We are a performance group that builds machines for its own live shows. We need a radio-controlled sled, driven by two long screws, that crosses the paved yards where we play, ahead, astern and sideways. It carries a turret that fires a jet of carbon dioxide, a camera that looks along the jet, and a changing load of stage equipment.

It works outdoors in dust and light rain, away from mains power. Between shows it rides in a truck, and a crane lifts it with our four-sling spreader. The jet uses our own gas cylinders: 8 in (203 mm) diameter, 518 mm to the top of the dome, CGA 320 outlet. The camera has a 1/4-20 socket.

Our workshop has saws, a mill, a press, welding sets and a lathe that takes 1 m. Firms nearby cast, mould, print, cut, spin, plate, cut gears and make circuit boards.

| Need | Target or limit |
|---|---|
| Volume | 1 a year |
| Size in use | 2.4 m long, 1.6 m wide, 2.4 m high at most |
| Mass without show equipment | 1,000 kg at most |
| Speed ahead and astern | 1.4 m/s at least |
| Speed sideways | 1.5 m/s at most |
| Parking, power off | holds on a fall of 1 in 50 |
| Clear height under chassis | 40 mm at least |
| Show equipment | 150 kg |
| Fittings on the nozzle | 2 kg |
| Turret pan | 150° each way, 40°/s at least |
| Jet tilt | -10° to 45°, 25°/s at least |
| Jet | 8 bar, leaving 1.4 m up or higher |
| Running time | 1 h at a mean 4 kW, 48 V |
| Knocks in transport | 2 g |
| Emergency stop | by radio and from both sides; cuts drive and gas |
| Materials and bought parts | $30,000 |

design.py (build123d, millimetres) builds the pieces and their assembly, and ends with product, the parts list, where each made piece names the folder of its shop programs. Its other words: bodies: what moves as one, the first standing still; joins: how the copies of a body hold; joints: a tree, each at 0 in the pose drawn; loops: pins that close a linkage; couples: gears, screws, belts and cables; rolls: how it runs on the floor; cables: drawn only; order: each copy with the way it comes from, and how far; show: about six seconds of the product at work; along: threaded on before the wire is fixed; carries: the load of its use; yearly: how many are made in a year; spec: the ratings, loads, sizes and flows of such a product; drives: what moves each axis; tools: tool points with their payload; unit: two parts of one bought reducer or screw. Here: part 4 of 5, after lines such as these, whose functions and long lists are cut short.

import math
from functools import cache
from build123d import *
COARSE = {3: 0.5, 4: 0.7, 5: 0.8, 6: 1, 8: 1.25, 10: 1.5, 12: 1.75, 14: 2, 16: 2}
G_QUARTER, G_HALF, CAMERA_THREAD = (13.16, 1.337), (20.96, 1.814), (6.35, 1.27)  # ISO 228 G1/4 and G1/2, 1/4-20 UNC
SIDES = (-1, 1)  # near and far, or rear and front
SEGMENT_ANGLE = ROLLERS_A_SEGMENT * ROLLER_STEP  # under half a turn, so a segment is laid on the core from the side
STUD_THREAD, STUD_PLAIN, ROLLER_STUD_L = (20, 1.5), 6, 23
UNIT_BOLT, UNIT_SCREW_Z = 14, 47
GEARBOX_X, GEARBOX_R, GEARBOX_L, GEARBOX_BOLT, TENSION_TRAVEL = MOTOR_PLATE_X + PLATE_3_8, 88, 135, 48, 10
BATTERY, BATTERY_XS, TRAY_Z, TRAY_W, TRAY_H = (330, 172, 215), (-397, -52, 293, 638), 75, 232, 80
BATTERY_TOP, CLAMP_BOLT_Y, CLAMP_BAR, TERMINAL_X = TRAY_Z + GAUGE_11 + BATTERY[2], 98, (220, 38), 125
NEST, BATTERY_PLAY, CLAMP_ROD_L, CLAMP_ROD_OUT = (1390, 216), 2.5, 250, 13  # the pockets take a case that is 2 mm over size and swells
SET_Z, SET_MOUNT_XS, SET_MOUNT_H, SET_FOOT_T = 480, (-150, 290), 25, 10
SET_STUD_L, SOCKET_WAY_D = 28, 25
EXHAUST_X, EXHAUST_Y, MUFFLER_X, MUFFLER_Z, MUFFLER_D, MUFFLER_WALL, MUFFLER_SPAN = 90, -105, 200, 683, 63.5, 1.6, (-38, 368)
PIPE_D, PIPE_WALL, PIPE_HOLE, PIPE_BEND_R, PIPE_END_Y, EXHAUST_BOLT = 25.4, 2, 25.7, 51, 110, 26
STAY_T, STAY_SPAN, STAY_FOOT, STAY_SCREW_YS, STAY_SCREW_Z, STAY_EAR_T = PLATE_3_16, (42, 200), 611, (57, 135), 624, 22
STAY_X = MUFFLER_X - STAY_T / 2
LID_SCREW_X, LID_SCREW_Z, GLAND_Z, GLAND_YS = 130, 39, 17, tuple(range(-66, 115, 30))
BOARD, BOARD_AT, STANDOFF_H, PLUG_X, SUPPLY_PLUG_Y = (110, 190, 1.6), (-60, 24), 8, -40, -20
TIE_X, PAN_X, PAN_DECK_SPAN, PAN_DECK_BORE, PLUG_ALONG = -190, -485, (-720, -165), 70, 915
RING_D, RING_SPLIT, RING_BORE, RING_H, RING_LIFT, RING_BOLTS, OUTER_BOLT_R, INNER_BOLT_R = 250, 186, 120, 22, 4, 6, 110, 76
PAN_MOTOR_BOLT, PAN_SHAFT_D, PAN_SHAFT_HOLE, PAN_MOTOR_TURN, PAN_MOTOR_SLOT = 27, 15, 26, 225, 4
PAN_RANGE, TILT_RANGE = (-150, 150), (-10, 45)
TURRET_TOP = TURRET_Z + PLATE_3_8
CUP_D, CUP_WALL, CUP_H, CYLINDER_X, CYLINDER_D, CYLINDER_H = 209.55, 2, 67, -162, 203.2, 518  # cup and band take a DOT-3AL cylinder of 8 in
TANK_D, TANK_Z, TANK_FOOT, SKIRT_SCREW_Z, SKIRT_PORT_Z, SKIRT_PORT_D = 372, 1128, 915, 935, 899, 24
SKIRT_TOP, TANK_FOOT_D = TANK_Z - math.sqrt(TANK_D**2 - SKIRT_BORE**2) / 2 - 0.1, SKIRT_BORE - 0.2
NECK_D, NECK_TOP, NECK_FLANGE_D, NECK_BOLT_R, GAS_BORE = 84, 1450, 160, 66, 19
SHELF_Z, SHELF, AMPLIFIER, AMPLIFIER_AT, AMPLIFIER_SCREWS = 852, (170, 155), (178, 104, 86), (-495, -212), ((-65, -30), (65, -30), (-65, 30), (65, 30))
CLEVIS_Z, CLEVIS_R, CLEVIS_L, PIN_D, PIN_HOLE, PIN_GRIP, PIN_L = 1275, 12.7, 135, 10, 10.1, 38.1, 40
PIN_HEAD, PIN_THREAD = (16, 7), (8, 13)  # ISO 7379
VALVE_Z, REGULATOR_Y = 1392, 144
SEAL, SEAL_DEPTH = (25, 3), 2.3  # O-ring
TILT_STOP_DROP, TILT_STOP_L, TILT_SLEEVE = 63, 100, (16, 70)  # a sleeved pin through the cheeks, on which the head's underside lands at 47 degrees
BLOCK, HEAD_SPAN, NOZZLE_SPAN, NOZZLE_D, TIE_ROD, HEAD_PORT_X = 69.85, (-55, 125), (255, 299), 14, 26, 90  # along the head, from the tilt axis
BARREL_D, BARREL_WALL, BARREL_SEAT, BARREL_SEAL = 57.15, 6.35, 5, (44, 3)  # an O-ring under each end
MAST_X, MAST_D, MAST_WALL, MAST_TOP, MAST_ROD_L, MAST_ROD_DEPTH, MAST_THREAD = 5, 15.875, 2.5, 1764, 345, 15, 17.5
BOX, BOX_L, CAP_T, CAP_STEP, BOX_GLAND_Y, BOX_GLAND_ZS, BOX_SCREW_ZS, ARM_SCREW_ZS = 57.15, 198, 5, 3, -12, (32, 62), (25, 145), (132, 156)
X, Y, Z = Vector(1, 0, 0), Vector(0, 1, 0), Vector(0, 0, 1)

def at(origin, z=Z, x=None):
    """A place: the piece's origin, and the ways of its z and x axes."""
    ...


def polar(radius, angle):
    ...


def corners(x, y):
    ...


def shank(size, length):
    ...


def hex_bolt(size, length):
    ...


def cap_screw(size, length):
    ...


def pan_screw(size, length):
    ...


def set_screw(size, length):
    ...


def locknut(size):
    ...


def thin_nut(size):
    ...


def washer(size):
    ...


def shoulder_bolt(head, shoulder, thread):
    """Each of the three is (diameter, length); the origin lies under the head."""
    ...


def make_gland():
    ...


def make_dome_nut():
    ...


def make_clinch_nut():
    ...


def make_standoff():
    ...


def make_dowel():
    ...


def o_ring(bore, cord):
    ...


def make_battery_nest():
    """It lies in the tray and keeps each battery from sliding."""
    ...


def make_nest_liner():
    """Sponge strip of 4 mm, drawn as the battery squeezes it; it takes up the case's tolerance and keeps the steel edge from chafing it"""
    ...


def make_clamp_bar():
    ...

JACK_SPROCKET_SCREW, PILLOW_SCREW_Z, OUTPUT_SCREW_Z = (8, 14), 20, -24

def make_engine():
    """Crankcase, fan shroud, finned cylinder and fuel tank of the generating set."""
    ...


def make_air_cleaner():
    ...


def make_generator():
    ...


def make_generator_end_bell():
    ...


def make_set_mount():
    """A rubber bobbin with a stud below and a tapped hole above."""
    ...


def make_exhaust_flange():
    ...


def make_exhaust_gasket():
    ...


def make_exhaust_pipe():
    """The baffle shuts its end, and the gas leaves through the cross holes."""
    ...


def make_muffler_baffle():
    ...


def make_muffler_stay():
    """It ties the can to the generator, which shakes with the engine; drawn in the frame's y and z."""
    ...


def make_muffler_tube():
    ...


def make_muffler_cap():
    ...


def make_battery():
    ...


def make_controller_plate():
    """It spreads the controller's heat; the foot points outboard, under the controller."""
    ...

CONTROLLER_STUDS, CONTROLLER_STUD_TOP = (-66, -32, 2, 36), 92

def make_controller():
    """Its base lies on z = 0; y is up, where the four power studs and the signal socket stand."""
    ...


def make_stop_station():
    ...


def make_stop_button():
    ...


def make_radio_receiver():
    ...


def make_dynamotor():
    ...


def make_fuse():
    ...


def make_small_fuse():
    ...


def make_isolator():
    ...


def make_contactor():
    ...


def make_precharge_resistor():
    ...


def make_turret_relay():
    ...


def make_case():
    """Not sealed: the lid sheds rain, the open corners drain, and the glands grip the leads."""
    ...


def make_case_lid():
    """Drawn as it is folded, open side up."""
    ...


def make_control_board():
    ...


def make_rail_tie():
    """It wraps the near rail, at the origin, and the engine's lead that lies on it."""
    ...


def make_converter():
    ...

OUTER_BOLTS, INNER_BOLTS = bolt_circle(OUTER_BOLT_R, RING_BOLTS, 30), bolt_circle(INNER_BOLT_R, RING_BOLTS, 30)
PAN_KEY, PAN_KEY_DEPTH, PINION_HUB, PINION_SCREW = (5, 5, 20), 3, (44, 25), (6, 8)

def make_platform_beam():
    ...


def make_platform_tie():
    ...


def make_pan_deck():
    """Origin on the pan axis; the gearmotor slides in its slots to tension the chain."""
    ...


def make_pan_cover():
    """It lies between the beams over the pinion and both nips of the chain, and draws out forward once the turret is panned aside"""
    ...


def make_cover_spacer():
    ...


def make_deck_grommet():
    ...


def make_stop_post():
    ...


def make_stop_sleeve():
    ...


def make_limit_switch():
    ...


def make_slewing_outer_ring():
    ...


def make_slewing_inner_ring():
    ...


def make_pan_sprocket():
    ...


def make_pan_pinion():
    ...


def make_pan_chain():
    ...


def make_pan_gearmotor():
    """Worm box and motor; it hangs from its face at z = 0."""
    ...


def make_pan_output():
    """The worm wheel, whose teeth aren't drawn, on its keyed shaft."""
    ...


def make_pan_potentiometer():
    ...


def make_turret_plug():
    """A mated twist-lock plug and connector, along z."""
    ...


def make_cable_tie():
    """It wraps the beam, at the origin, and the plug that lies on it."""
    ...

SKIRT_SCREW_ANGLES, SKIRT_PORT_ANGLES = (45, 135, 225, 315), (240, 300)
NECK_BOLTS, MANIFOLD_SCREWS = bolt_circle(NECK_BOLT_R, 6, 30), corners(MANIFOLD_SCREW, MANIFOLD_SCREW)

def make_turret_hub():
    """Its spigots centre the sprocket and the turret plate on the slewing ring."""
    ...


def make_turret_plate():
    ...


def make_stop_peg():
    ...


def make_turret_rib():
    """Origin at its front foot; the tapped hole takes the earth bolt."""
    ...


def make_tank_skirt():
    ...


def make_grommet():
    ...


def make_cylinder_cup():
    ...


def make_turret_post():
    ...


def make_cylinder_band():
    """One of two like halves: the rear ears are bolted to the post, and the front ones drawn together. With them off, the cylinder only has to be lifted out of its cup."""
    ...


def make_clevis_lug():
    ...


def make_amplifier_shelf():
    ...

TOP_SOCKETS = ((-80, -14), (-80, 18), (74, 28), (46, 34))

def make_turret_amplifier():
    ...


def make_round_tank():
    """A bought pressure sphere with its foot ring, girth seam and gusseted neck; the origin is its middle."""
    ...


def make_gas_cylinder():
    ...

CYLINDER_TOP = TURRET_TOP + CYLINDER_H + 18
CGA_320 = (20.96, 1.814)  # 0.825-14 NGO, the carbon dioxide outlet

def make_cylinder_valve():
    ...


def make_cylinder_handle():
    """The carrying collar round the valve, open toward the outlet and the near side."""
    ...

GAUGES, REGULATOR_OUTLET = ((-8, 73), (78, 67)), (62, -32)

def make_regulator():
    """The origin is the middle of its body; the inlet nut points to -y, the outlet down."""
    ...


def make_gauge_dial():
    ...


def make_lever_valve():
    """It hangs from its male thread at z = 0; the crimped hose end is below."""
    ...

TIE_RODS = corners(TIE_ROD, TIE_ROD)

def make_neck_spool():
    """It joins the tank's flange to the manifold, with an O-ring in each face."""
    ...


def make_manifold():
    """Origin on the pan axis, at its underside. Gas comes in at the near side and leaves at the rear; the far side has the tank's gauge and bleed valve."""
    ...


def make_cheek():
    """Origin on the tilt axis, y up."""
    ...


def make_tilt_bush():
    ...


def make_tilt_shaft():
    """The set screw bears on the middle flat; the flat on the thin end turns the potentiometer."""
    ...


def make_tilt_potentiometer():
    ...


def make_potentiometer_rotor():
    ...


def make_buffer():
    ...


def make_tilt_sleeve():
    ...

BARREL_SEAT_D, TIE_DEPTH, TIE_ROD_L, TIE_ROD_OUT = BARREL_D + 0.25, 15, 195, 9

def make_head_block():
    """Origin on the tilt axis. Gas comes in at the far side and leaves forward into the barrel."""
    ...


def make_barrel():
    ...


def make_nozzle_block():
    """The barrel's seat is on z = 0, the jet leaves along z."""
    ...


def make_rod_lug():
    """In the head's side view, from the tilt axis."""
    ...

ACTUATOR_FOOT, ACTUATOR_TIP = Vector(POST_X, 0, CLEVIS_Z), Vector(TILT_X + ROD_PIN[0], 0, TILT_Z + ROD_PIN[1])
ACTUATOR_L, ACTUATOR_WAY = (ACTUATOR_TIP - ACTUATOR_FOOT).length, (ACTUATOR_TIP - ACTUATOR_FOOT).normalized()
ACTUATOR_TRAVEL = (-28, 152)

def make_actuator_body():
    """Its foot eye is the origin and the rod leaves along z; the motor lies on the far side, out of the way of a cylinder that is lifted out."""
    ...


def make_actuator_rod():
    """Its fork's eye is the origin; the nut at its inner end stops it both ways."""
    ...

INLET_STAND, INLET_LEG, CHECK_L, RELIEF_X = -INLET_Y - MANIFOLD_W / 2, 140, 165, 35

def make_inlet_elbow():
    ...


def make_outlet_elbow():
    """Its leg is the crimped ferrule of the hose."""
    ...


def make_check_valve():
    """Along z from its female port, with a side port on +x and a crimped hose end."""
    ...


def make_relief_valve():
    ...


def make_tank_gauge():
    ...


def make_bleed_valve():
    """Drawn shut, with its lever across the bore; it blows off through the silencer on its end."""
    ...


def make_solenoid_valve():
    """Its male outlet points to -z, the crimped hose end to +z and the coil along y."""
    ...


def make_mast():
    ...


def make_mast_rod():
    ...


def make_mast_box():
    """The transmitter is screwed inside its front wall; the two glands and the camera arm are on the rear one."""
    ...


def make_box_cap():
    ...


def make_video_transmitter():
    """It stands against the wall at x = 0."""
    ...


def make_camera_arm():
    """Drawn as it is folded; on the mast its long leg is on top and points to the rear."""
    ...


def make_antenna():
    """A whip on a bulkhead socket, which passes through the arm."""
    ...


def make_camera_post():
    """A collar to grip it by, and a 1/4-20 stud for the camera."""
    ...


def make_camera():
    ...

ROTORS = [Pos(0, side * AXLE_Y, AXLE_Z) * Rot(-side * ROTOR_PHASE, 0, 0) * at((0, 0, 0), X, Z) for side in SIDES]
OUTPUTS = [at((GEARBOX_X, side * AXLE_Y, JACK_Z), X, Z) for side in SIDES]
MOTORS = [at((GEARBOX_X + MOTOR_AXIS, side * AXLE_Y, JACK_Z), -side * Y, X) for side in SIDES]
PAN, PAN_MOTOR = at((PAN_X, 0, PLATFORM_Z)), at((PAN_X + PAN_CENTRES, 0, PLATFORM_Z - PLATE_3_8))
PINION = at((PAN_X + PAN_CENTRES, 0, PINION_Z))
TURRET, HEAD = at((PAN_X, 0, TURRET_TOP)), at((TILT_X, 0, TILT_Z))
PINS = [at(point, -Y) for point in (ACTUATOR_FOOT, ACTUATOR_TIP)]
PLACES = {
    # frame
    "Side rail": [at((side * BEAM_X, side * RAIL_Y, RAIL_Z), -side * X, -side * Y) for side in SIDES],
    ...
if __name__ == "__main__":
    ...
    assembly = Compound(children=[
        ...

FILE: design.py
        *[place * hex_bolt(10, 30) for place in PLACES["Strap bolt"]],  # Strap bolt
        *[place * make_battery_nest() for place in PLACES["Battery nest"]],  # Battery nest
        *[place * make_nest_liner() for place in PLACES["Nest liner"]],  # Nest liner
        *[place * make_battery() for place in PLACES["Battery"]],  # Battery
        *[place * make_clamp_bar() for place in PLACES["Clamp bar"]],  # Clamp bar
        *[place * shank(8, CLAMP_ROD_L) for place in PLACES["Clamp rod"]],  # Clamp rod
        *[place * locknut(8) for place in PLACES["Clamp nut"]],  # Clamp nut
        *[place * hex_bolt(10, 25) for place in PLACES["Tray bolt"]],  # Tray bolt
        *[place * make_set_mount() for place in PLACES["Engine mount"]],  # Engine mount
        *[place * locknut(10) for place in PLACES["Engine mount nut"]],  # Engine mount nut
        *[place * hex_bolt(10, 20) for place in PLACES["Engine bolt"]],  # Engine bolt
        *[place * make_engine() for place in PLACES["Engine"]],  # Engine

        *[place * make_air_cleaner() for place in PLACES["Air cleaner"]],  # Air cleaner
        *[place * make_generator() for place in PLACES["Generator"]],  # Generator
        *[place * make_generator_end_bell() for place in PLACES["Generator end bell"]],  # Generator end bell
        *[place * make_exhaust_flange() for place in PLACES["Exhaust flange"]],  # Exhaust flange
        *[place * cap_screw(8, 20) for place in PLACES["Exhaust screw"]],  # Exhaust screw
        *[place * make_exhaust_pipe() for place in PLACES["Exhaust pipe"]],  # Exhaust pipe
        *[place * make_muffler_tube() for place in PLACES["Muffler tube"]],  # Muffler tube
        *[place * make_muffler_cap() for place in PLACES["Muffler cap"]],  # Muffler cap
        *[place * make_muffler_baffle() for place in PLACES["Muffler baffle"]],  # Muffler baffle
        *[place * make_muffler_stay() for place in PLACES["Muffler stay"]],  # Muffler stay
        *[place * cap_screw(8, 20) for place in PLACES["Stay screw"]],  # Stay screw
        *[place * make_exhaust_gasket() for place in PLACES["Exhaust gasket"]],  # Exhaust gasket
        *[place * make_controller_plate() for place in PLACES["Controller plate"]],  # Controller plate
        *[place * make_controller() for place in PLACES["Motor controller"]],  # Motor controller
        *[place * cap_screw(6, 20) for place in PLACES["Controller screw"]],  # Controller screw
        *[place * locknut(6) for place in PLACES["Controller nut"]],  # Controller nut
        *[place * cap_screw(6, 12) for place in PLACES["Deck screw, thread lock"]],  # Deck screw, thread lock
        *[place * make_stop_station() for place in PLACES["Stop station"]],  # Stop station
        *[place * make_stop_button() for place in PLACES["Emergency stop button"]],  # Emergency stop button
        *[place * make_radio_receiver() for place in PLACES["Radio receiver"]],  # Radio receiver
        *[place * make_dynamotor() for place in PLACES["Dynamotor"]],  # Dynamotor
        *[place * make_fuse() for place in PLACES["Main fuse"]],  # Main fuse
        *[place * make_small_fuse() for place in PLACES["Dynamotor fuse"]],  # Dynamotor fuse
        *[place * make_isolator() for place in PLACES["Isolator switch"]],  # Isolator switch
        *[place * make_contactor() for place in PLACES["Main contactor"]],  # Main contactor
        *[place * make_fuse() for place in PLACES["Charge fuse"]],  # Charge fuse
        *[place * make_small_fuse() for place in PLACES["Control fuse"]],  # Control fuse
        *[place * make_precharge_resistor() for place in PLACES["Precharge resistor"]],  # Precharge resistor
        *[place * make_turret_relay() for place in PLACES["Turret relay"]],  # Turret relay
        *[place * make_rail_tie() for place in PLACES["Rail tie"]],  # Rail tie
        *[place * make_case() for place in PLACES["Case"]],  # Case
        *[place * make_case_lid() for place in PLACES["Case lid"]],  # Case lid
        *[place * cap_screw(5, 8) for place in PLACES["Case screw, thread lock"]],  # Case screw, thread lock
        *[place * cap_screw(5, 12) for place in PLACES["Converter screw, thread lock"]],  # Converter screw, thread lock
        *[place * make_clinch_nut() for place in PLACES["Clinch nut"]],  # Clinch nut
        *[place * pan_screw(4, 8) for place in PLACES["Lid screw"]],  # Lid screw
        *[place * make_gland() for place in PLACES["Case gland"]],  # Case gland
        *[place * thin_nut(12) for place in PLACES["Case gland nut"]],  # Case gland nut
        *[place * make_standoff() for place in PLACES["Standoff"]],  # Standoff
        *[place * make_control_board() for place in PLACES["Control board"]],  # Control board
        *[place * pan_screw(3, 8) for place in PLACES["Board screw"]],  # Board screw
        *[place * make_converter() for place in PLACES["Converter"]],  # Converter
        *[place * make_platform_beam() for place in PLACES["Platform beam"]],  # Platform beam
        *[place * make_platform_tie() for place in PLACES["Platform tie"]],  # Platform tie
        *[place * make_pan_deck() for place in PLACES["Pan deck"]],  # Pan deck
        *[place * make_stop_post() for place in PLACES["Stop post"]],  # Stop post
        *[place * make_stop_sleeve() for place in PLACES["Stop sleeve"]],  # Stop sleeve
        *[place * make_limit_switch() for place in PLACES["Limit switch"]],  # Limit switch
        *[place * thin_nut(12) for place in PLACES["Limit switch nut"]],  # Limit switch nut
        *[place * make_slewing_outer_ring() for place in PLACES["Slewing bearing outer ring"]],  # Slewing bearing outer ring
        *[place * make_slewing_inner_ring() for place in PLACES["Slewing bearing inner ring"]],  # Slewing bearing inner ring
        *[place * hex_bolt(10, 30) for place in PLACES["Slewing bearing bolt, thread lock"]],  # Slewing bearing bolt, thread lock
        *[place * make_pan_gearmotor() for place in PLACES["Pan gearmotor"]],  # Pan gearmotor
        *[place * make_pan_output() for place in PLACES["Pan gearmotor output"]],  # Pan gearmotor output
        *[place * make_pan_potentiometer() for place in PLACES["Pan potentiometer"]],  # Pan potentiometer
        *[place * hex_bolt(8, 25) for place in PLACES["Pan gearmotor bolt"]],  # Pan gearmotor bolt
        *[place * make_pan_pinion() for place in PLACES["Pan pinion"]],  # Pan pinion
        *[place * set_screw(6, 12) for place in PLACES["Pinion set screw"]],  # Pinion set screw
        *[place * make_pan_chain() for place in PLACES["Pan chain"]],  # Pan chain
        *[place * make_cover_spacer() for place in PLACES["Cover spacer"]],  # Cover spacer
        *[place * make_pan_cover() for place in PLACES["Pan cover"]],  # Pan cover
        *[place * cap_screw(6, 50) for place in PLACES["Cover screw"]],  # Cover screw
        *[place * make_deck_grommet() for place in PLACES["Deck grommet"]],  # Deck grommet
        *[place * make_turret_plug() for place in PLACES["Turret plug"]],  # Turret plug
        *[place * make_cable_tie() for place in PLACES["Cable tie"]],  # Cable tie
        *[place * make_pan_sprocket() for place in PLACES["Pan sprocket"]],  # Pan sprocket
        *[place * make_turret_hub() for place in PLACES["Turret hub"]],  # Turret hub
        *[place * make_turret_plate() for place in PLACES["Turret plate"]],  # Turret plate
        *[place * cap_screw(10, 80) for place in PLACES["Turret screw"]],  # Turret screw
        *[place * make_stop_peg() for place in PLACES["Stop peg"]],  # Stop peg
        *[place * make_turret_rib() for place in PLACES["Turret rib"]],  # Turret rib
        *[place * washer(6) for place in PLACES["Earth washer"]],  # Earth washer
        *[place * hex_bolt(6, 8) for place in PLACES["Earth bolt"]],  # Earth bolt
        *[place * make_tank_skirt() for place in PLACES["Tank skirt"]],  # Tank skirt
        *[place * cap_screw(8, 20) for place in PLACES["Skirt screw, thread lock"]],  # Skirt screw, thread lock
        *[place * make_grommet() for place in PLACES["Grommet"]],  # Grommet
        *[place * make_cylinder_cup() for place in PLACES["Cylinder cup"]],  # Cylinder cup
        *[place * make_turret_post() for place in PLACES["Turret post"]],  # Turret post
        *[place * make_cylinder_band() for place in PLACES["Cylinder band"]],  # Cylinder band
        *[place * hex_bolt(8, 30) for place in PLACES["Band bolt"]],  # Band bolt
        *[place * hex_bolt(8, 60) for place in PLACES["Post bolt"]],  # Post bolt
        *[place * locknut(8) for place in PLACES["Band nut"]],  # Band nut
        *[place * make_clevis_lug() for place in PLACES["Clevis lug"]],  # Clevis lug
        *[place * make_amplifier_shelf() for place in PLACES["Amplifier shelf"]],  # Amplifier shelf
        *[place * make_turret_amplifier() for place in PLACES["Turret amplifier"]],  # Turret amplifier
        *[place * cap_screw(5, 12) for place in PLACES["Amplifier screw, thread lock"]],  # Amplifier screw, thread lock
        *[place * make_round_tank() for place in PLACES["Round tank"]],  # Round tank
        *[place * make_gas_cylinder() for place in PLACES["Gas cylinder"]],  # Gas cylinder
        *[place * make_cylinder_valve() for place in PLACES["Cylinder valve"]],  # Cylinder valve
        *[place * make_cylinder_handle() for place in PLACES["Cylinder handle"]],  # Cylinder handle
        *[place * make_regulator() for place in PLACES["Regulator"]],  # Regulator
        *[place * make_gauge_dial() for place in PLACES["Gauge dial"]],  # Gauge dial
        *[place * make_lever_valve() for place in PLACES["Lever valve"]],  # Lever valve
        *[place * make_neck_spool() for place in PLACES["Neck spool"]],  # Neck spool
        *[place * cap_screw(8, 20) for place in PLACES["Neck screw"]],  # Neck screw
        *[place * o_ring(*SEAL) for place in PLACES["O-ring"]],  # O-ring
        *[place * make_manifold() for place in PLACES["Manifold"]],  # Manifold
        *[place * cap_screw(6, 50) for place in PLACES["Manifold screw"]],  # Manifold screw
        *[place * make_inlet_elbow() for place in PLACES["Inlet elbow"]],  # Inlet elbow
        *[place * make_check_valve() for place in PLACES["Check valve"]],  # Check valve
        *[place * make_relief_valve() for place in PLACES["Relief valve"]],  # Relief valve
        *[place * make_outlet_elbow() for place in PLACES["Outlet elbow"]],  # Outlet elbow
        *[place * make_buffer() for place in PLACES["Rubber buffer"]],  # Rubber buffer
        *[place * make_tank_gauge() for place in PLACES["Tank gauge"]],  # Tank gauge
        *[place * make_gauge_dial() for place in PLACES["Tank gauge dial"]],  # Tank gauge dial
        *[place * make_bleed_valve() for place in PLACES["Bleed valve"]],  # Bleed valve
        *[place * make_tilt_sleeve() for place in PLACES["Tilt stop sleeve"]],  # Tilt stop sleeve
        *[place * washer(PIN_D) for place in PLACES["Tilt stop washer"]],  # Tilt stop washer
        *[place * shoulder_bolt(PIN_HEAD, (PIN_D, TILT_STOP_L), PIN_THREAD) for place in PLACES["Tilt stop pin"]],  # Tilt stop pin
        *[place * locknut(8) for place in PLACES["Tilt stop nut"]],  # Tilt stop nut
        *[place * make_cheek() for place in PLACES["Cheek"]],  # Cheek
        *[place * cap_screw(8, 20) for place in PLACES["Cheek screw"]],  # Cheek screw
        *[place * make_dowel() for place in PLACES["Cheek dowel"]],  # Cheek dowel
        *[place * make_tilt_bush() for place in PLACES["Tilt bush"]],  # Tilt bush
        *[place * make_tilt_potentiometer() for place in PLACES["Tilt potentiometer"]],  # Tilt potentiometer
        *[place * make_potentiometer_rotor() for place in PLACES["Potentiometer rotor"]],  # Potentiometer rotor
        *[place * cap_screw(4, 12) for place in PLACES["Potentiometer screw"]],  # Potentiometer screw
        *[place * make_actuator_body() for place in PLACES["Tilt actuator"]],  # Tilt actuator
        *[place * make_actuator_rod() for place in PLACES["Tilt actuator rod"]],  # Tilt actuator rod
        *[place * washer(PIN_D) for place in PLACES["Actuator washer"]],  # Actuator washer
        *[place * shoulder_bolt(PIN_HEAD, (PIN_D, PIN_L), PIN_THREAD) for place in PLACES["Actuator pin"]],  # Actuator pin
        *[place * locknut(8) for place in PLACES["Actuator nut"]],  # Actuator nut
        *[place * make_head_block() for place in PLACES["Head block"]],  # Head block
        *[place * make_tilt_shaft() for place in PLACES["Tilt shaft"]],  # Tilt shaft
        *[place * set_screw(8, 12) for place in PLACES["Tilt set screw"]],  # Tilt set screw
        *[place * make_barrel() for place in PLACES["Barrel"]],  # Barrel
        *[place * make_nozzle_block() for place in PLACES["Nozzle block"]],  # Nozzle block
        *[place * o_ring(*BARREL_SEAL) for place in PLACES["Barrel O-ring"]],  # Barrel O-ring
        *[place * shank(6, TIE_ROD_L) for place in PLACES["Tie rod"]],  # Tie rod
        *[place * locknut(6) for place in PLACES["Tie nut"]],  # Tie nut
        *[place * make_rod_lug() for place in PLACES["Rod lug"]],  # Rod lug
        *[place * cap_screw(6, 35) for place in PLACES["Rod lug screw"]],  # Rod lug screw
        *[place * make_solenoid_valve() for place in PLACES["Solenoid valve"]],  # Solenoid valve
        *[place * make_mast() for place in PLACES["Mast"]],  # Mast
        *[place * make_mast_rod() for place in PLACES["Mast rod"]],  # Mast rod
        *[place * make_dome_nut() for place in PLACES["Mast nut"]],  # Mast nut
        *[place * make_mast_box() for place in PLACES["Mast box"]],  # Mast box
        *[place * make_box_cap() for place in PLACES["Box cap"]],  # Box cap
        *[place * make_gland() for place in PLACES["Box gland"]],  # Box gland
        *[place * thin_nut(12) for place in PLACES["Box gland nut"]],  # Box gland nut
        *[place * make_video_transmitter() for place in PLACES["Video transmitter"]],  # Video transmitter
        *[place * pan_screw(3, 8) for place in PLACES["Transmitter screw"]],  # Transmitter screw
        *[place * make_camera_arm() for place in PLACES["Camera arm"]],  # Camera arm
        *[place * cap_screw(5, 16) for place in PLACES["Arm screw"]],  # Arm screw
        *[place * locknut(5) for place in PLACES["Arm nut"]],  # Arm nut
        *[place * make_antenna() for place in PLACES["Antenna"]],  # Antenna
        *[place * thin_nut(12) for place in PLACES["Antenna nut"]],  # Antenna nut
        *[place * make_camera_post() for place in PLACES["Camera post"]],  # Camera post
        *[place * cap_screw(6, 16) for place in PLACES["Camera post screw, thread lock"]],  # Camera post screw, thread lock
        *[place * make_camera() for place in PLACES["Camera"]],  # Camera
    ])


# ================================================================ product
def every(*pieces):
    return [f"{piece}-{k + 1}" for piece in pieces for k in range(len(PLACES[piece]))]


def place_of(copy):
    piece, _, number = copy.rpartition("-")
    return PLACES[piece][int(number) - 1]


def on(side, *pieces):
    """The copies on the near (-1) or the far (1) side."""
    return [copy for copy in every(*pieces) if place_of(copy).position.Y * side > 0]


def nearest(copy, piece):
    return min(every(piece), key=lambda other: (place_of(other).position - place_of(copy).position).length)


def way_of(copy):
    return Plane(place_of(copy)).z_dir


def put(copies, way=Z, travel=400):
    return {"put": copies, "from": list(way), "travel": travel}


def fit(copies, travel=60, sense=1):
    """Steps that bring each copy in along its own axis; those that point the same way share a step."""
    ways = {}
    for copy in copies:
        ways.setdefault(tuple(round(v, 5) + 0 for v in way_of(copy) * sense), []).append(copy)
    return [put(together, way, travel) for way, together in ways.items()]


def group(name, steps, way=Z, travel=400):
    return [{"group": name, "steps": steps}, put(["@" + name], way, travel)]


def welds(piece, *others):
    """Each copy of the piece, fillet-welded by MIG to the nearest copy of each of the others."""
    return [[copy, nearest(copy, other), "weld"] for copy in every(piece) for other in others]


def made(material, finish, *pieces):
    return {piece: {"folder": piece.lower().replace(" ", "_"), "material": material, "finish": finish} for piece in pieces}


def standard(name, *pieces):
    return {piece: {"bought": name} for piece in pieces}


def bought(name, finish, grams, *threads, material="steel"):
    return {"bought": name, "finish": finish, "material": material, "grams": grams, **({"threads": list(threads)} if threads else {})}


def thread(size, origin, way, length, male=False):
    diameter, pitch = size if isinstance(size, tuple) else (size, COARSE[size])
    return {"male": male, "d": diameter, "pitch": pitch, "from": list(Vector(origin)), "to": list(Vector(origin) + Vector(way) * length)}


STEEL, ALUMINIUM = "mild steel S235", "aluminium 6061-T6"
BROWN, RUST, SCALE, DARK = "#54463a paint", "#80521f paint", "#4b4d4e paint", "#26262a paint"
BLUE_GREY, TEAL = "#566371 paint", "#5d8585 paint"
GEARMOTOR = "DC motor 48 V 5 kW 3000 rpm, suppressed, with 5:1 bevel gearbox, spring-applied brake 36 N m and speed encoder"
GENERATING_SET = "petrol generating set 48 V DC 5 kW with electric start by two wires, tank and 125 A breaker"
PAN_GEARMOTOR = "DC motor 24 V 120 W 2200 rpm with 60:1 worm gearbox and five-turn potentiometer"
ACTUATOR = "self-locking linear actuator 24 V 500 N 100 mm/s, stroke 180, with two limit switches"
CYLINDER = "aluminium carbon dioxide cylinder 8 in, 12 l, with CGA 320 valve, burst disc and handle"
REGULATOR_SET = "carbon dioxide regulator CGA 320 to G1/4, 8 bar, with two gauges"
TANK_GAUGE = "pressure gauge 16 bar, back connection G1/4"
FLANGE_UNIT, PILLOW_UNIT, SLEWING_RING = "sealed flange bearing unit UCF210", "sealed pillow block bearing UCP206-20", "sealed slewing bearing 120 x 250"
STOP_STATION, TILT_POT = "emergency stop station, mushroom button 40 mm, latching", "hollow-shaft potentiometer 10 k"
TRACK_ROLLER = "sealed stud track roller 52 x 24, double-row angular contact ball bearing, static rating 10 kN, short stud M20 x 1.5"
FINE_12 = (12, 1)

# Set screws, roller nuts and all screws in tapped holes go in with thread lock, the exhaust's with a heat-proof grade; the exhaust's paint is heat-proof too.
PIECES = {
    **made(STEEL, BROWN, "Side rail", "Rear beam", "Rear hanger", "Crossmember", "Bearer", "Bearing plate", "Gusset", "Front lug", "Rear lug", "Lifting eye", "Rear post",
           "Near deck", "Far deck", "Pedestal", "Tray strap", "Front strap", "Strap pad", "Strap shim", "Core disc", "Pilot disc", "Platform tie", "Pan deck", "Pan cover", "Cover spacer", "Turret plate", "Turret rib", "Turret post",
           "Cylinder cup", "Cylinder band", "Clevis lug", "Amplifier shelf", "Stop post", "Stop peg", "Exhaust flange", "Exhaust pipe", "Muffler cap", "Muffler baffle", "Muffler stay"),
    **made(STEEL, SCALE, "Front beam", "Front hanger", "Leg", "Leg pad", "Rear pad", "Shim", "Clamp bar", "End washer"),
    **made(STEEL, RUST, "Core", "Right flight", "Left flight", "Platform beam", "Battery tray", "Tray end", "Battery nest"),
    **made(STEEL, DARK, "Motor plate", "Chain guard", "Guard bracket", "Guard stay", "Tank skirt", "Camera arm"),
    **made(STEEL, "#7c7c82 paint", "Muffler tube"),
    **made("structural steel S355", BROWN, "Drive stub", "Idle stub"),
    **made("structural steel S355", DARK, "Mast"),
    **made("structural steel S355", "zinc steel", "Pan sprocket"),
    **made("steel C45", "blackened steel", "Jack shaft", "Tilt shaft"),
    **made("phosphor bronze", "bronze", "Tilt bush"),
    **made(ALUMINIUM, "aluminium", "Turret hub", "Neck spool", "Manifold", "Barrel", "Nozzle block", "Rod lug", "Mast box", "Box cap"),
    **made(ALUMINIUM, DARK, "Cheek", "Head block", "Camera post"),
    **made("aluminium 5052-H32", DARK, "Controller plate"),
    **made("aluminium 5052-H32", "#e8dcb4 paint", "Case", "Case lid"),
    **made("FR4", "green", "Control board"),
    **standard("ISO4017 M16x30", "End bolt, thread lock"),
    **standard("ISO4017 M14x40", "Pillow block bolt"),
    **standard("ISO4017 M14x30", "Flange bolt"),
    **standard("ISO4017 M12x30", "Pad bolt"),
    **standard("ISO4017 M10x25", "Tray bolt"),
    **standard("ISO4017 M10x30", "Gearbox bolt", "Strap bolt", "Slewing bearing bolt, thread lock"),
    **standard("ISO4017 M10x20", "Engine bolt"),
    **standard(f"ROD M8x{CLAMP_ROD_L}", "Clamp rod"),
    **standard("ISO4017 M8x60", "Post bolt"),
    **standard("ISO4017 M8x30", "Band bolt"),
    **standard("ISO4017 M8x25", "Pan gearmotor bolt"),
    **standard("ISO4017 M6x8", "Earth bolt"),
    **standard("ISO4762 M10x80", "Turret screw"),
    **standard("ISO4762 M8x20", "Exhaust screw", "Stay screw", "Skirt screw, thread lock", "Neck screw", "Cheek screw"),
    **standard(f"ROD M6x{TIE_ROD_L}", "Tie rod"),
    **standard("ISO4762 M6x50", "Manifold screw", "Cover screw"),
    **standard("ISO4762 M6x35", "Rod lug screw"),
    **standard("ISO4762 M6x20", "Controller screw"),
    **standard("ISO4762 M6x16", "Camera post screw, thread lock"),
    **standard("ISO4762 M6x12", "Deck screw, thread lock"),
    **standard("ISO4762 M5x16", "Arm screw"),
    **standard("ISO4762 M5x12", "Converter screw, thread lock", "Amplifier screw, thread lock"),
    **standard("ISO4762 M5x8", "Case screw, thread lock", "Guard screw, thread lock"),
    **standard("ISO4762 M4x12", "Potentiometer screw"),
    **standard("ISO7045 M4x8", "Lid screw"),
    **standard("ISO7045 M3x8", "Board screw", "Transmitter screw"),
    **standard("ISO4026 M8x12", "Jack set screw", "Tilt set screw"),
    **standard("ISO4026 M8x8", "Flange bearing set screw"),
    **standard("ISO4026 M6x12", "Pinion set screw"),
    **standard("ISO4026 M6x8", "Pillow block set screw"),
    **standard("ISO4035 M20x1.5", "Roller nut"),
    **standard("ISO7040 M12", "Pad nut"),
    **standard("ISO7040 M10", "Engine mount nut"),
    **standard("ISO7040 M8", "Clamp nut", "Band nut", "Actuator nut", "Tilt stop nut"),
    **standard("ISO7040 M6", "Controller nut", "Tie nut"),
    **standard("ISO7040 M5", "Arm nut"),
    **standard("ISO4035 M12x1.5", "Case gland nut", "Box gland nut"),
    **standard("ISO4035 M12x1", "Limit switch nut", "Antenna nut"),
    **standard("ISO7089 M14", "Pillow block washer"),
    **standard("ISO7089 M10", "Gearbox washer", "Actuator washer", "Tilt stop washer"),
    **standard("ISO7089 M6", "Earth washer"),
    **standard("DIN1587 M10", "Mast nut"),
    **standard(f"ROD M10x{MAST_ROD_L}", "Mast rod"),
    **standard("ISO2338 6x20", "Cheek dowel"),
    **standard("GLAND M12", "Case gland", "Box gland"),
    **standard("CLINCH M4", "Clinch nut"),
    **standard("STANDOFF M3x8", "Standoff"),
    **standard("ORING 25x3", "O-ring"),
    **standard("ORING 44x3", "Barrel O-ring"),
    "Roller": bought(TRACK_ROLLER, "steel", 210),
    "Roller stud": bought(TRACK_ROLLER, "blackened steel", 200, thread(STUD_THREAD, (0, 0, -STUD_PLAIN), -Z, ROLLER_STUD_L - STUD_PLAIN, True)),
    "Actuator pin": bought("shoulder screw ISO 7379 10 x 40, M8", "blackened steel", 38, thread(8, (0, 0, -PIN_L), -Z, PIN_THREAD[1], True)),
    "Tilt stop pin": bought("shoulder screw ISO 7379 10 x 100, M8", "blackened steel", 75, thread(8, (0, 0, -TILT_STOP_L), -Z, PIN_THREAD[1], True)),
    "Tilt stop sleeve": bought("rubber buffer sleeve 16 x 70 for a pin of 10", "black rubber", 11, material="rubber"),
    "Flange bearing housing": bought(FLANGE_UNIT, "#4a4038 paint", 1800, material="cast iron"),
    "Flange bearing ring": bought(FLANGE_UNIT, "steel", 600, thread(8, (0, 31.25, UNIT_SCREW_Z), -Y, 6.25)),
    "Pillow block housing": bought(PILLOW_UNIT, "#3c3a3c paint", 1000, material="cast iron"),
    "Pillow block ring": bought(PILLOW_UNIT, "steel", 280, thread(6, (22.25, 0, PILLOW_SCREW_Z), -X, 6.3)),
    "Rotor key": bought("parallel key DIN 6885 A 14 x 9 x 36", "steel", 33),
    "Jack key": bought("square key ANSI B17.1 1/4 x 1 1/2 in, round ends", "steel", 12),
    "Rotor sprocket": bought("sprocket ANSI 60, 30 teeth, bore 50 with keyway", "blackened steel", 2700),
    "Jack sprocket": bought("sprocket ANSI 60, 15 teeth, bore 1 1/4 in with keyway", "blackened steel", 1000, thread(8, (-30, 0, JACK_SPROCKET_SCREW[1]), X, 14)),
    "Drive chain": bought("roller chain ANSI 60, 64 links", "blackened steel", 1850),
    "Pan pinion": bought("sprocket ANSI 40, 15 teeth, bore 15 with keyway", "blackened steel", 330, thread(6, (-22, 0, PINION_SCREW[1]), X, 14.4)),
    "Pan chain": bought("roller chain ANSI 40, 82 links", "blackened steel", 650),
    "Gearbox housing": bought(GEARMOTOR, "#2e2a26 paint", 10000, *[thread(10, (x, y, 0), Z, 22) for x, y in corners(GEARBOX_BOLT, GEARBOX_BOLT)], material="cast iron"),
    "Gearbox cover": bought(GEARMOTOR, "aluminium", 450, material="aluminium"),
    "Gearbox output": bought(GEARMOTOR, "steel", 4500, thread(8, (0, 25, OUTPUT_SCREW_Z), -Y, 9)),
    "Motor stator": bought(GEARMOTOR, DARK, 18000),
    "Motor armature": bought(GEARMOTOR, "copper", 11500),
    "Motor brake": bought(GEARMOTOR, SCALE, 5000),
    "Motor encoder": bought(GEARMOTOR, "black plastic", 150, material="plastic"),
    "Battery": bought("sealed lead-acid battery 12 V 100 Ah", "#27323a plastic", 31000, material="plastic"),
    "Nest liner": bought("self-adhesive EPDM sponge strip 4 x 5, 1 m", "black rubber", 4, material="foam"),
    "Engine mount": bought("anti-vibration bobbin 40 x 25, M10", "black rubber", 90, thread(10, (0, 0, 0), -Z, SET_STUD_L, True), thread(10, (0, 0, SET_MOUNT_H), -Z, 14)),
    "Engine": bought(GENERATING_SET, "#25282a paint", 44000, *[thread(8, (EXHAUST_X, EXHAUST_Y + side * EXHAUST_BOLT, MUFFLER_Z), -X, 18) for side in SIDES], material="cast iron"),
    "Air cleaner": bought(GENERATING_SET, "zinc steel", 700),
    "Generator": bought(GENERATING_SET, BLUE_GREY, 58000, *[thread(8, (STAY_X, y, STAY_SCREW_Z), -X, 18) for y in STAY_SCREW_YS], material="cast iron"),
    "Generator end bell": bought(GENERATING_SET, TEAL, 2300, material="cast iron"),
    "Exhaust gasket": bought("exhaust gasket of the engine, steel-faced, 1.5 thick", "steel", 10),
    "Motor controller": bought("regenerative DC motor controller 48 V 400 A with key input, brake output and encoder input", "#2f2f38 paint", 2900, material="aluminium"),
    "Stop station": bought(STOP_STATION, "#9a7a30 plastic", 200, material="plastic"),
    "Emergency stop button": bought(STOP_STATION, "#c0281e plastic", 40, material="plastic"),
    "Radio receiver": bought("radio control receiver 24 V 3 W with separate stop channel", "#ddd0a8 plastic", 600, material="plastic"),
    "Dynamotor": bought("dynamotor 48 V to 24 V 15 A", "#77766c paint", 7500),
    "Main fuse": bought("ANL fuse 400 A 80 V in holder", "black plastic", 250, material="plastic"),
    "Dynamotor fuse": bought("MIDI fuse 20 A 58 V in holder", "black plastic", 50, material="plastic"),
    "Isolator switch": bought("battery isolator switch 48 V 400 A with auxiliary contact", "#7a6a54 plastic", 550, material="plastic"),
    "Main contactor": bought("contactor 48 V 400 A, coil 24 V 12 W, with auxiliary contact", "black plastic", 900, material="plastic"),
    "Charge fuse": bought("ANL fuse 125 A 80 V in holder", "black plastic", 240, material="plastic"),
    "Control fuse": bought("blade fuse 5 A 58 V in holder", "black plastic", 45, material="plastic"),
    "Precharge resistor": bought("aluminium-housed resistor 220 ohm, rated for 50 W", "aluminium", 70, material="aluminium"),
    "Turret relay": bought("relay 40 A with 20 A blade fuse, coil 24 V 2 W", "black plastic", 110, material="plastic"),
    "Converter": bought("regulated DC converter 48 V (36 to 75) to 24 V 3 A", "aluminium", 150, material="aluminium"),
    "Grommet": bought("rubber grommet 16 x 24", "black rubber", 4, material="rubber"),
    "Deck grommet": bought("rubber grommet 60 x 70", "black rubber", 28, material="rubber"),
    "Stop sleeve": bought("rubber buffer sleeve 26 x 17 for a pin of 14", "black rubber", 8, material="rubber"),
    "Limit switch": bought("inductive limit switch M12, 24 V, range 4 mm", "nickel", 40, thread(FINE_12, (0, 0, 0), -Z, 75, True), material="brass"),
    "Slewing bearing outer ring": bought(SLEWING_RING, "steel", 3500, *[thread(10, (x, y, 0), Z, RING_H) for x, y in OUTER_BOLTS]),
    "Slewing bearing inner ring": bought(SLEWING_RING, "steel", 2800, *[thread(10, (x, y, RING_LIFT + RING_H), -Z, RING_H) for x, y in INNER_BOLTS]),
    "Pan gearmotor": bought(PAN_GEARMOTOR, "#24484a paint", 3600, *[thread(8, (x, y, 0), -Z, 18) for x, y in corners(PAN_MOTOR_BOLT, PAN_MOTOR_BOLT)], material="aluminium"),
    "Pan gearmotor output": bought(PAN_GEARMOTOR, "steel", 600),
    "Pan potentiometer": bought(PAN_GEARMOTOR, "black plastic", 60, material="plastic"),
    "Turret plug": bought("keyed twist-lock plug and connector, 7 pole, 20 A", "#e8701a plastic", 220, material="plastic"),
    "Cable tie": {**bought("cable tie 8 x 370", "white plastic", 4, material="PA6"), "flexible": True},
    "Rail tie": {**bought("cable tie 5 x 300", "white plastic", 2, material="PA6"), "flexible": True},
    "Turret amplifier": bought("two-channel servo amplifier 24 V (18 to 36) 2 x 10 A with regulated valve output", "#a09e90 paint", 1100, *[thread(5, (x, y, 0), Z, 12) for x, y in AMPLIFIER_SCREWS], material="aluminium"),
    "Round tank": bought("certified spherical air receiver 25 l, 16 bar", "#d8c27c paint", 17000, *[thread(8, (x, y, NECK_TOP - TANK_Z), -Z, 12) for x, y in NECK_BOLTS],
                         *[thread(8, (*polar(TANK_FOOT_D / 2, a), SKIRT_SCREW_Z - TANK_Z), polar(-1, a), 12) for a in SKIRT_SCREW_ANGLES]),
    "Gas cylinder": bought(CYLINDER, "aluminium", 17000, material="aluminium"),
    "Cylinder valve": bought(CYLINDER, "brass", 450, thread(CGA_320, (0, 40, VALVE_Z - CYLINDER_TOP), -Y, 16, True), material="brass"),
    "Cylinder handle": bought(CYLINDER, "#23272c plastic", 180, material="plastic"),
    "Regulator": bought(REGULATOR_SET, "brass", 1200, thread(CGA_320, (0, 26 - REGULATOR_Y, 0), Y, 14), thread(G_QUARTER, (0, *REGULATOR_OUTLET), Z, 12), material="brass"),
    "Gauge dial": bought(REGULATOR_SET, "#e4e8cc plastic", 8, material="plastic"),
    "Lever valve": bought("venting ball valve G1/4 with crimped hose end", "nickel", 260, thread(G_QUARTER, (0, 0, 10), -Z, 10, True), material="brass"),
    "Inlet elbow": bought("long swivel elbow G1/4", "nickel", 170, thread(G_QUARTER, (0, 0, 0), -Z, 10, True), thread(G_QUARTER, (INLET_LEG, 0, INLET_STAND), X, 10, True), material="brass"),
    "Check valve": bought("check valve G1/4 with side port and crimped hose end", "nickel", 380, thread(G_QUARTER, (0, 0, 0), Z, 12), thread(G_QUARTER, (26, 0, RELIEF_X), -X, 12), material="brass"),
    "Relief valve": bought("safety relief valve G1/4, 10 bar", "nickel", 120, thread(G_QUARTER, (0, 0, 0), -Z, 10, True), material="brass"),
    "Tank gauge": bought(TANK_GAUGE, "brass", 120, thread(G_QUARTER, (0, 0, 0), -Z, 10, True), material="brass"),
    "Tank gauge dial": bought(TANK_GAUGE, "#e4e8cc plastic", 8, material="plastic"),
    "Bleed valve": bought("ball valve G1/4 with lever and silencer", "nickel", 95, thread(G_QUARTER, (0, 0, 0), -Z, 10, True), material="brass"),
    "Outlet elbow": bought("swivel elbow G1/2 with crimped hose end", "nickel", 160, thread(G_HALF, (0, 0, 0), -Z, 10, True), material="brass"),
    "Solenoid valve": bought("solenoid valve G1/2, normally closed, 24 V 10 W", DARK, 650, thread(G_HALF, (0, 0, 0), -Z, 10, True), material="brass"),
    "Rubber buffer": bought("rubber buffer 20 x 35 with M6 stud", "black rubber", 18, thread(6, (0, 0, 0), -Z, 6, True), material="rubber"),
    "Tilt potentiometer": bought(TILT_POT, "#22222c plastic", 45, material="plastic"),
    "Potentiometer rotor": bought(TILT_POT, "black plastic", 5, material="plastic"),
    "Tilt actuator": bought(ACTUATOR, "#1f2228 paint", 1500, material="aluminium"),
    "Tilt actuator rod": bought(ACTUATOR, "stainless steel", 450, material="stainless steel"),
    "Video transmitter": bought("video transmitter 12 V 4 W", "aluminium", 150, *[thread(3, (0, 0, z), -X, 8) for z in BOX_SCREW_ZS], material="aluminium"),
    "Antenna": bought("whip antenna with M12 bulkhead socket", "nickel", 45, thread(FINE_12, (0, 0, 0), -Z, 14, True), material="brass"),
    "Camera": bought("video camera 12 V 2 W with 1/4-20 socket", "#c4c8c0 paint", 280, thread(CAMERA_THREAD, (0, 0, 0), Z, 8), material="aluminium"),
}
PIECES["Head block"]["threads"] = [thread(10, (MAST_X, 0, BLOCK / 2), -Z, MAST_THREAD), *[thread(6, (HEAD_SPAN[1], y, z), -X, TIE_DEPTH) for y, z in TIE_RODS]]

NAMES = {-1: "near", 1: "far"}
FLIGHTS = {-1: every("Right flight"), 1: every("Left flight")}
ROLLERS = {f"roller {k + 1}": roller for k, roller in enumerate(every("Roller"))}
HEAD_PIECES = ("Head block", "Tilt shaft", "Tilt set screw", "Potentiometer rotor", "Barrel", "Barrel O-ring", "Nozzle block", "Tie rod", "Tie nut", "Rod lug", "Rod lug screw", "Solenoid valve",
               "Mast", "Mast rod", "Mast nut", "Mast box", "Box cap", "Box gland", "Box gland nut", "Video transmitter", "Transmitter screw", "Camera arm", "Arm screw", "Arm nut",
               "Antenna", "Antenna nut", "Camera post", "Camera post screw, thread lock", "Camera")
TURRET_PIECES = ("Slewing bearing inner ring", "Pan sprocket", "Turret hub", "Turret plate", "Turret screw", "Stop peg", "Turret rib", "Earth washer", "Earth bolt",
                 "Tank skirt", "Skirt screw, thread lock", "Grommet", "Cylinder cup", "Turret post", "Cylinder band", "Band bolt", "Post bolt", "Band nut", "Clevis lug", "Amplifier shelf",
                 "Turret amplifier", "Amplifier screw, thread lock", "Round tank", "Gas cylinder", "Cylinder valve", "Cylinder handle", "Regulator", "Gauge dial", "Lever valve",
                 "Neck spool", "Neck screw", "O-ring", "Manifold", "Manifold screw", "Inlet elbow", "Check valve", "Relief valve", "Outlet elbow", "Rubber buffer",
                 "Tank gauge", "Tank gauge dial", "Bleed valve", "Tilt stop sleeve", "Tilt stop washer", "Tilt stop pin", "Tilt stop nut",
                 "Cheek", "Cheek screw", "Cheek dowel", "Tilt bush", "Tilt potentiometer", "Potentiometer screw")

BODIES = {
    "frame": every("Side rail"),
    **{f"{NAMES[side]} rotor": on(side, "Core", "Core disc", "Pilot disc", "Drive stub", "Idle stub", "Roller stud", "Roller nut", "Flange bearing ring",
                                  "Flange bearing set screw", "Rotor key", "Rotor sprocket", "End washer", "End bolt, thread lock") + FLIGHTS[side] for side in SIDES},
    **{f"{NAMES[side]} jack shaft": on(side, "Jack shaft", "Jack key", "Jack set screw", "Jack sprocket", "Pillow block ring", "Pillow block set screw", "Gearbox output")
       for side in SIDES},
    **{f"{NAMES[side]} armature": on(side, "Motor armature") for side in SIDES},
    "turret": every(*TURRET_PIECES) + ["Actuator washer-1", "Actuator pin-1", "Actuator nut-1"],
    "pan pinion": every("Pan gearmotor output", "Pan pinion", "Pinion set screw"),
    "head": every(*HEAD_PIECES),
    "actuator": every("Tilt actuator"),
    "actuator rod": ["Tilt actuator rod-1", "Actuator washer-2", "Actuator pin-2", "Actuator nut-2"],
    **{name: [roller] for name, roller in ROLLERS.items()},
}


def hinge(name, carrier, body, place, axis, **more):
    return {"name": name, "type": "hinge", "on": carrier, "moves": body, "at": list(place.position), "axis": list(axis), **more}


JOINTS = [
    *[hinge(f"{NAMES[side]} {body}", "frame", f"{NAMES[side]} {body}", places[side > 0], axis or -side * Y)
      for body, places, axis in (("rotor", ROTORS, X), ("jack shaft", OUTPUTS, X), ("armature", MOTORS, None)) for side in SIDES],
    hinge("pan", "frame", "turret", PAN, Z, range=list(PAN_RANGE)),
    hinge("pan pinion", "frame", "pan pinion", PINION, Z),
    hinge("tilt", "turret", "head", HEAD, -Y, range=list(TILT_RANGE)),
    hinge("actuator swing", "turret", "actuator", PINS[0], Y),
    {"name": "actuator stroke", "type": "slide", "on": "actuator", "moves": "actuator rod", "at": list(ACTUATOR_TIP), "axis": list(ACTUATOR_WAY), "range": list(ACTUATOR_TRAVEL)},
    *[hinge(name, f"{NAMES[1 if place_of(roller).position.Y > 0 else -1]} rotor", name, place_of(roller), way_of(roller)) for name, roller in ROLLERS.items()],
]

JOINS = [
    *[[rail, beam, "weld"] for rail in every("Side rail") for beam in every("Front beam", "Rear beam")],
    *[[member, rail, "weld"] for member in every("Crossmember") for rail in every("Side rail")],
    *[[bearer, member, "weld"] for bearer in every("Bearer") for member in every("Crossmember")[1:]],
    *welds("Rear hanger", "Rear beam", "Bearing plate"), *welds("Front hanger", "Front beam", "Bearing plate"), *welds("Gusset", "Bearing plate"),
    *[[copy, rail, "weld"] for side in SIDES for rail in on(side, "Side rail") for copy in on(side, "Gusset", "Front lug", "Lifting eye", "Leg", "Motor plate")],
    *welds("Front lug", "Front beam"), *welds("Rear lug", "Rear beam"), *welds("Rear post", "Rear beam"), *welds("Pedestal", "Rear beam"),
    *[[copy, "Crossmember-1", "weld"] for copy in ["Tray strap-1", *every("Motor plate")]], ["Strap pad-1", "Front beam-1", "weld"],
    *[[leg, "Crossmember-3", "weld"] for leg in every("Leg")], *welds("Leg", "Leg pad"), ["Rear post-1", "Rear pad-1", "weld"],
    *[[deck, other, "weld"] for deck, rail in zip(every("Near deck", "Far deck"), every("Side rail")) for other in (rail, "Crossmember-2", "Crossmember-3")],
    *[[*pair, "weld"] for disc in ("Core disc", "Pilot disc") for pair in zip(every(disc), every("Drive stub", "Idle stub"))], *welds("Core disc", "Core"),
    *[[flight, core, "weld"] for side in SIDES for core in on(side, "Core") for flight in FLIGHTS[side]],
    *[[*pair, "weld"] for side in SIDES for pair in zip(FLIGHTS[side], FLIGHTS[side][1:])],
    *welds("Chain guard", "Guard bracket", "Guard stay"),  # the hoop's own butt weld is not listed
    *welds("Tray end", "Battery tray"), *welds("Battery nest", "Battery tray"), *[[liner, "Battery nest-1", "glue"] for liner in every("Nest liner")],
    *welds("Muffler cap", "Muffler tube"), *welds("Muffler stay", "Muffler tube"), *welds("Exhaust pipe", "Exhaust flange", "Muffler cap", "Muffler baffle"),
    *[[copy, "Case-1", "press"] for copy in every("Clinch nut", "Standoff")],
    *[[beam, other, "weld"] for beam, pad in zip(every("Platform beam"), every("Leg pad")[2:]) for other in (pad, "Rear pad-2", "Platform tie-1", "Pan deck-1")],
    *welds("Stop post", "Pan deck"), *[[sleeve, nearest(sleeve, "Stop post"), "press"] for sleeve in every("Stop sleeve")],
    ["Cable tie-1", "Platform beam-1", "tie"], ["Cable tie-1", "Turret plug-1", "tie"], ["Rail tie-1", "Side rail-1", "tie"],
    *[[copy, "Turret plate-1", "weld"] for copy in every("Stop peg", "Turret rib", "Tank skirt", "Cylinder cup", "Turret post")],
    *welds("Clevis lug", "Turret post"), *welds("Amplifier shelf", "Turret rib"),
    *[[band, "Gas cylinder-1", "clamp"] for band in every("Cylinder band")],
    *[[bush, cheek, "press"] for bush, cheek in zip(every("Tilt bush"), every("Cheek"))],
    *[[dowel, "Manifold-1", "press"] for dowel in every("Cheek dowel")],
    ["Tilt stop sleeve-1", "Tilt stop pin-1", "press"],
    *[[dial, "Regulator-1", "crimp"] for dial in every("Gauge dial")], ["Tank gauge dial-1", "Tank gauge-1", "crimp"],  # as they are sold
]

def rotor_steps(side):
    """A rotor is welded and given its rollers on trestles, then lifted into the slots of the bearing plates."""
    name, steps = NAMES[side], [{"put": on(side, "Core")}]
    for end, stub, disc, pilot in zip(SIDES, on(side, "Drive stub", "Idle stub"), on(side, "Core disc"), on(side, "Pilot disc")):
        steps += group(f"{name} {stub}", [{"put": [stub]}, put([disc], -end * X), put([pilot], -end * X)], end * X)
    steps += [put([flight], Plane(place_of(flight) * Rot(0, 0, -side * SEGMENT_ANGLE / 2)).x_dir, 150) for flight in FLIGHTS[side]]
    steps += [put([roller, stud], way_of(stud), 35) for roller, stud in zip(on(side, "Roller"), on(side, "Roller stud"))]
    steps += fit(on(side, "Roller nut"), 25)
    return group(f"{name} rotor", steps, -Z, 400)


def drive_steps(side):
    name, keys = NAMES[side], on(side, "Jack key")
    return [
        put(on(side, "Gearbox housing", "Gearbox cover", "Gearbox output", "Motor stator", "Motor armature", "Motor brake", "Motor encoder"), X, 60),
        *fit(on(side, "Gearbox washer")), *fit(on(side, "Gearbox bolt")),
        *group(f"{name} jack shaft", [{"put": on(side, "Jack shaft")}, put(keys[1:], Z, 20)], -X, 520),
        put(on(side, "Pillow block housing", "Pillow block ring"), -X, 120), put(on(side, "Shim"), -X, 80), *fit(on(side, "Pillow block washer")), *fit(on(side, "Pillow block bolt")),
        *group(f"{name} guard", [{"put": on(side, "Chain guard")}, put(on(side, "Guard bracket", "Guard stay"), X, 40)], -X, 100), *fit(on(side, "Guard screw, thread lock")),
        put(keys[:1], Z, 20), put(on(side, "Jack sprocket"), -X, 60), *fit(on(side, "Jack set screw", "Pillow block set screw"), 20),
        put(on(side, "Rotor key"), Z, 20), put(on(side, "Rotor sprocket"), -X, 60), put(on(side, "End washer"), -X, 30), *fit(on(side, "End bolt, thread lock")),
        {"put": on(side, "Drive chain"), "in_place": "wound"},  # laid round open, then closed by its connecting link
    ]


FRAME_STEPS = [
    {"put": every("Side rail")}, put(every("Rear beam"), -X), put(every("Front beam"), X), put(every("Crossmember")),
    put(every("Bearer", "Rear hanger", "Front hanger"), -Z), put(every("Bearing plate"), -Z), put(every("Gusset"), -Z), put(every("Tray strap", "Strap pad"), -Z),
    put(every("Front lug", "Rear lug", "Lifting eye", "Pedestal", "Motor plate", "Rear post", "Leg")), put(every("Near deck"), Y, 150), put(every("Far deck"), -Y, 150),
    put(every("Leg pad")[:2] + ["Rear pad-1"]),
]
UNDER_PAD = [[0, 0, 130], [500, 0, 0]]
POWER_STEPS = [
    *group("battery tray", [{"put": every("Battery tray")}, *fit(every("Tray end"), 30, -1), put(every("Battery nest")), put(every("Nest liner")), put(every("Battery")),
                            put(every("Clamp bar")), *fit(every("Clamp rod"), 300), *fit(every("Clamp nut"))], X, 1600),
    put(every("Front strap")), put(every("Strap shim")), {"put": every("Strap bolt"), "path": [[-40, 0, 0], [0, 0, 300]]}, *fit(every("Tray bolt"), 40),
    put(every("Controller plate", "Radio receiver", "Dynamotor", "Main fuse", "Dynamotor fuse", "Isolator switch", "Main contactor",
              "Charge fuse", "Control fuse", "Precharge resistor", "Turret relay")), {"put": every("Rail tie"), "in_place": "tied"},
    *[put(on(side, "Stop station", "Emergency stop button")) for side in SIDES], *fit(every("Deck screw, thread lock"), 300),
    *fit(every("Engine mount")), *fit(every("Engine mount nut")), put(every("Engine", "Air cleaner", "Generator", "Generator end bell")), *fit(every("Engine bolt")),
    put(every("Exhaust gasket"), X, 30),
    {"group": "muffler", "steps": [{"put": every("Exhaust pipe")}, put(every("Exhaust flange"), -X, 30), put(["Muffler cap-1"], Y, 180), put(every("Muffler baffle"), Y, 30),
                                   put(every("Muffler tube"), Y, 180), put(["Muffler cap-2"], Y, 30), put(every("Muffler stay"), -Z, 30)]},
    {"put": ["@muffler"], "path": [[10, 0, 0], [0, 0, 400]]},
    {"put": every("Exhaust screw"), "path": [[25, 0, 0], [0, 0, 300]]}, {"put": every("Stay screw"), "path": [[60, 0, 0], [0, 0, 300]]},
    put(every("Motor controller")), *fit(every("Controller screw"), 25), *fit(every("Controller nut"), 15),
    {"group": "case", "steps": [{"put": every("Case")}, *fit(every("Standoff"), 15, -1), *fit(every("Clinch nut"), 10), *fit(every("Case gland"), 20), *fit(every("Case gland nut"), 15)]},
    {"put": ["@case"], "path": UNDER_PAD},
    put(every("Converter")), *fit(every("Case screw, thread lock", "Converter screw, thread lock")), put(every("Control board")), *fit(every("Board screw")), {"put": every("Case lid"), "path": UNDER_PAD}, *fit(every("Lid screw"), 15),
]
PLATFORM_STEPS = [
    {"put": every("Platform beam")}, put(every("Platform tie"), X, 200), put(every("Pan deck"), -Z), put(every("Leg pad")[2:] + ["Rear pad-2"], -Z),
    put(every("Stop post")), put(every("Stop sleeve")), put(every("Deck grommet")), *fit(every("Limit switch"), 100, -1), *fit(every("Limit switch nut"), 80),
    put(every("Slewing bearing outer ring", "Slewing bearing inner ring")), *fit(every("Slewing bearing bolt, thread lock")),
    put(every("Pan gearmotor", "Pan gearmotor output", "Pan potentiometer"), -Z), *fit(every("Pan gearmotor bolt")),
    put(every("Pan pinion")), {"put": every("Pinion set screw"), "path": [[-30, 0, 0], [0, 0, 100]]}, put(every("Pan sprocket")),
    {"put": every("Pan chain"), "in_place": "wound"},  # laid round open, then closed by its connecting link
    put(every("Turret hub")),
    put(every("Cover spacer")), put(every("Pan cover")), *fit(every("Cover screw")), put(every("Turret plug")), {"put": every("Cable tie"), "in_place": "tied"},
]
TURRET_STEPS = [
    *group("turret base", [{"put": every("Turret plate")}, put(every("Stop peg"), -Z), put(every("Turret post")), put(every("Tank skirt")), put(every("Cylinder cup"), X, 200),
                           put(every("Turret rib")), put(every("Amplifier shelf"), -Y), put(every("Clevis lug"))]),
    *fit(every("Turret screw"), 250), *fit(every("Grommet"), 20), *fit(every("Earth washer")), *fit(every("Earth bolt")),
    put(every("Round tank"), Z, 600), *fit(every("Skirt screw, thread lock"), 25), put(every("Turret amplifier"), -Y, 200), *fit(every("Amplifier screw, thread lock"), 15),
    put(every("Gas cylinder", "Cylinder valve", "Cylinder handle"), Z, 700),
    *[put([band], side * Y, 120) for band, side in zip(every("Cylinder band"), SIDES)], *fit(every("Band bolt", "Post bolt"), 70), *fit(every("Band nut"), 20),
    put(every("Regulator", "Gauge dial"), Y, 100), *fit(every("Lever valve"), 30, -1),
    put(["O-ring-1"]), put(every("Neck spool")), *fit(every("Neck screw")), put(["O-ring-2"]),
    *group("manifold", [{"put": every("Manifold")}, *fit(every("Cheek dowel"), 30), *fit(every("Inlet elbow", "Outlet elbow")), *fit(every("Check valve")), *fit(every("Relief valve"))]),
    *fit(every("Manifold screw")), *fit(every("Rubber buffer")),
    *[step for side in SIDES for step in group(f"{NAMES[side]} cheek", [{"put": on(side, "Cheek")}, put(on(side, "Tilt bush"), -side * Y, 30)], side * Y, 60)],
    *fit(every("Cheek screw")), *fit(every("Bleed valve")), put(every("Tank gauge", "Tank gauge dial"), Y, 60),
    put(every("Tilt stop sleeve")), put(["Tilt stop washer-1"], -Y, 20), *fit(every("Tilt stop pin"), 120), put(["Tilt stop washer-2"], Y, 20), *fit(every("Tilt stop nut"), 20),
]
HEAD_STEPS = [
    put(every("Tilt actuator", "Tilt actuator rod")),
    *group("head", [{"put": every("Head block")}, *fit(every("Solenoid valve")), put(every("Rod lug"), -Z), *fit(every("Rod lug screw")),
                    put(["Barrel O-ring-1"], X), put(every("Barrel"), X), put(["Barrel O-ring-2"], X), put(every("Nozzle block"), X), *fit(every("Tie rod"), 220), *fit(every("Tie nut"))]),
    put(every("Tilt shaft"), -Y, 150), *fit(every("Tilt set screw")), put(every("Tilt potentiometer", "Potentiometer rotor"), -Y, 60), *fit(every("Potentiometer screw")),
    *fit(every("Actuator washer")), *fit(every("Actuator pin")), *fit(every("Actuator nut")), put(every("Mast rod")), put(every("Mast")), put(["Box cap-1"]),
    *group("mast box", [{"put": every("Mast box")}, *fit(every("Box gland")), {"put": every("Box gland nut"), "path": [[10, 0, 0], [0, 0, -100]]},
                        put(every("Video transmitter")),
                        *fit(every("Transmitter screw")), put(every("Camera arm"), -X), *fit(every("Arm screw")), {"put": every("Arm nut"), "path": [[10, 0, 0], [0, 0, 100]]},
                        put(every("Antenna")), *fit(every("Antenna nut")),
                        put(every("Camera post")), *fit(every("Camera post screw, thread lock")), put(every("Camera"))]),
    put(["Box cap-2"]), *fit(every("Mast nut")),
]
ORDER = [
    *FRAME_STEPS, *rotor_steps(-1), *rotor_steps(1),
    *[put([housing, inner], way_of(housing), 200) for housing, inner in zip(every("Flange bearing housing"), every("Flange bearing ring"))],
    *fit(every("Flange bolt")), *fit(every("Flange bearing set screw"), 15), *drive_steps(-1), *drive_steps(1),
    *POWER_STEPS, *group("platform", PLATFORM_STEPS), *fit(every("Pad bolt")), *fit(every("Pad nut"), 30), *TURRET_STEPS, *HEAD_STEPS,
]

BODY_OF = {copy: body for body, copies in BODIES.items() for copy in copies}


def port(copy, point, way):
    """Where a lead leaves a copy, and which way, in the piece's coordinates."""
    place = place_of(copy)
    return BODY_OF.get(copy, "frame"), (place * Pos(point)).position, Plane(place * at(point, way)).z_dir


def along(body, *points):
    return [(body, Vector(point), None) for point in points]


def lead(diameter, finish, first, *between, last):
    """A cable or hose; where no way is given it runs fair from the point before to the point after."""
    stations = [first, *between, (*last[:2], -last[2])]
    spans = [(b[1] - a[1]).normalized() for a, b in zip(stations, stations[1:])]
    ways = [(spans[k - 1] + spans[k]).normalized() if way is None else way for k, (_, _, way) in enumerate(stations)]
    return {"d": diameter, "finish": finish, "through": [[body, list(point), list(way)] for (body, point, _), way in zip(stations, ways)]}


def battery_post(number, pole, way):
    return port(f"Battery-{number}", X * pole * TERMINAL_X + way * 10 + Z * (BATTERY[2] + 9), way)


def controller_stud(side, number):
    """The studs are M1, M2, B- and B+."""
    return port(*on(side, "Motor controller"), (CONTROLLER_STUDS[number], CONTROLLER_STUD_TOP, 24), Y)


def controller_socket(side, shift):
    return port(*on(side, "Motor controller"), (68 + 8 * shift, 87, 24), Y)


def from_board(number):
    """From a plug on the control board out through its gland."""
    y = GLAND_YS[number - 1] - BOARD_AT[1]
    return port("Control board-1", (PLUG_X, y, GLAND_Z - STANDOFF_H), -X), port(f"Case gland-{number}", (0, 0, -8), Z), port(f"Case gland-{number}", (0, 0, 24), Z)


def into_box(number):
    return [(*port(f"Box gland-{number}", (0, 0, z), Z)[:2], X) for z in (24, -8)]


def transmitter(number):
    return port("Video transmitter-1", (-16, BOX_GLAND_Y, BOX_GLAND_ZS[number - 1]), -X)


def amplifier(point, way):
    return port("Turret amplifier-1", point, way)


def front_socket(y, z):
    return amplifier((AMPLIFIER[0] / 2 + 10, 24 * y, AMPLIFIER[2] / 2 + 19 * z), X)


def top_socket(number):
    return amplifier((*TOP_SOCKETS[number], AMPLIFIER[2] + 4), Z)


def through_skirt(number):
    out = Vector(polar(1, SKIRT_PORT_ANGLES[number]))
    return "turret", Vector(PAN_X, 0, SKIRT_PORT_Z) + out * CUP_D / 2, out


def through_hub(y, side):
    """The lead hangs in a loop between the motors and rises on the pan axis: 900 mm of torsion-rated cable share the 150 degrees."""
    loop = [(100, 500), (92, 425), (46, 385)]
    return [*along("frame", *[(PAN_X + side * x, y, z) for x, z in loop]), ("frame", Vector(PAN_X, y, 435), Z), ("turret", Vector(PAN_X, y, TURRET_TOP + 20), Z)]
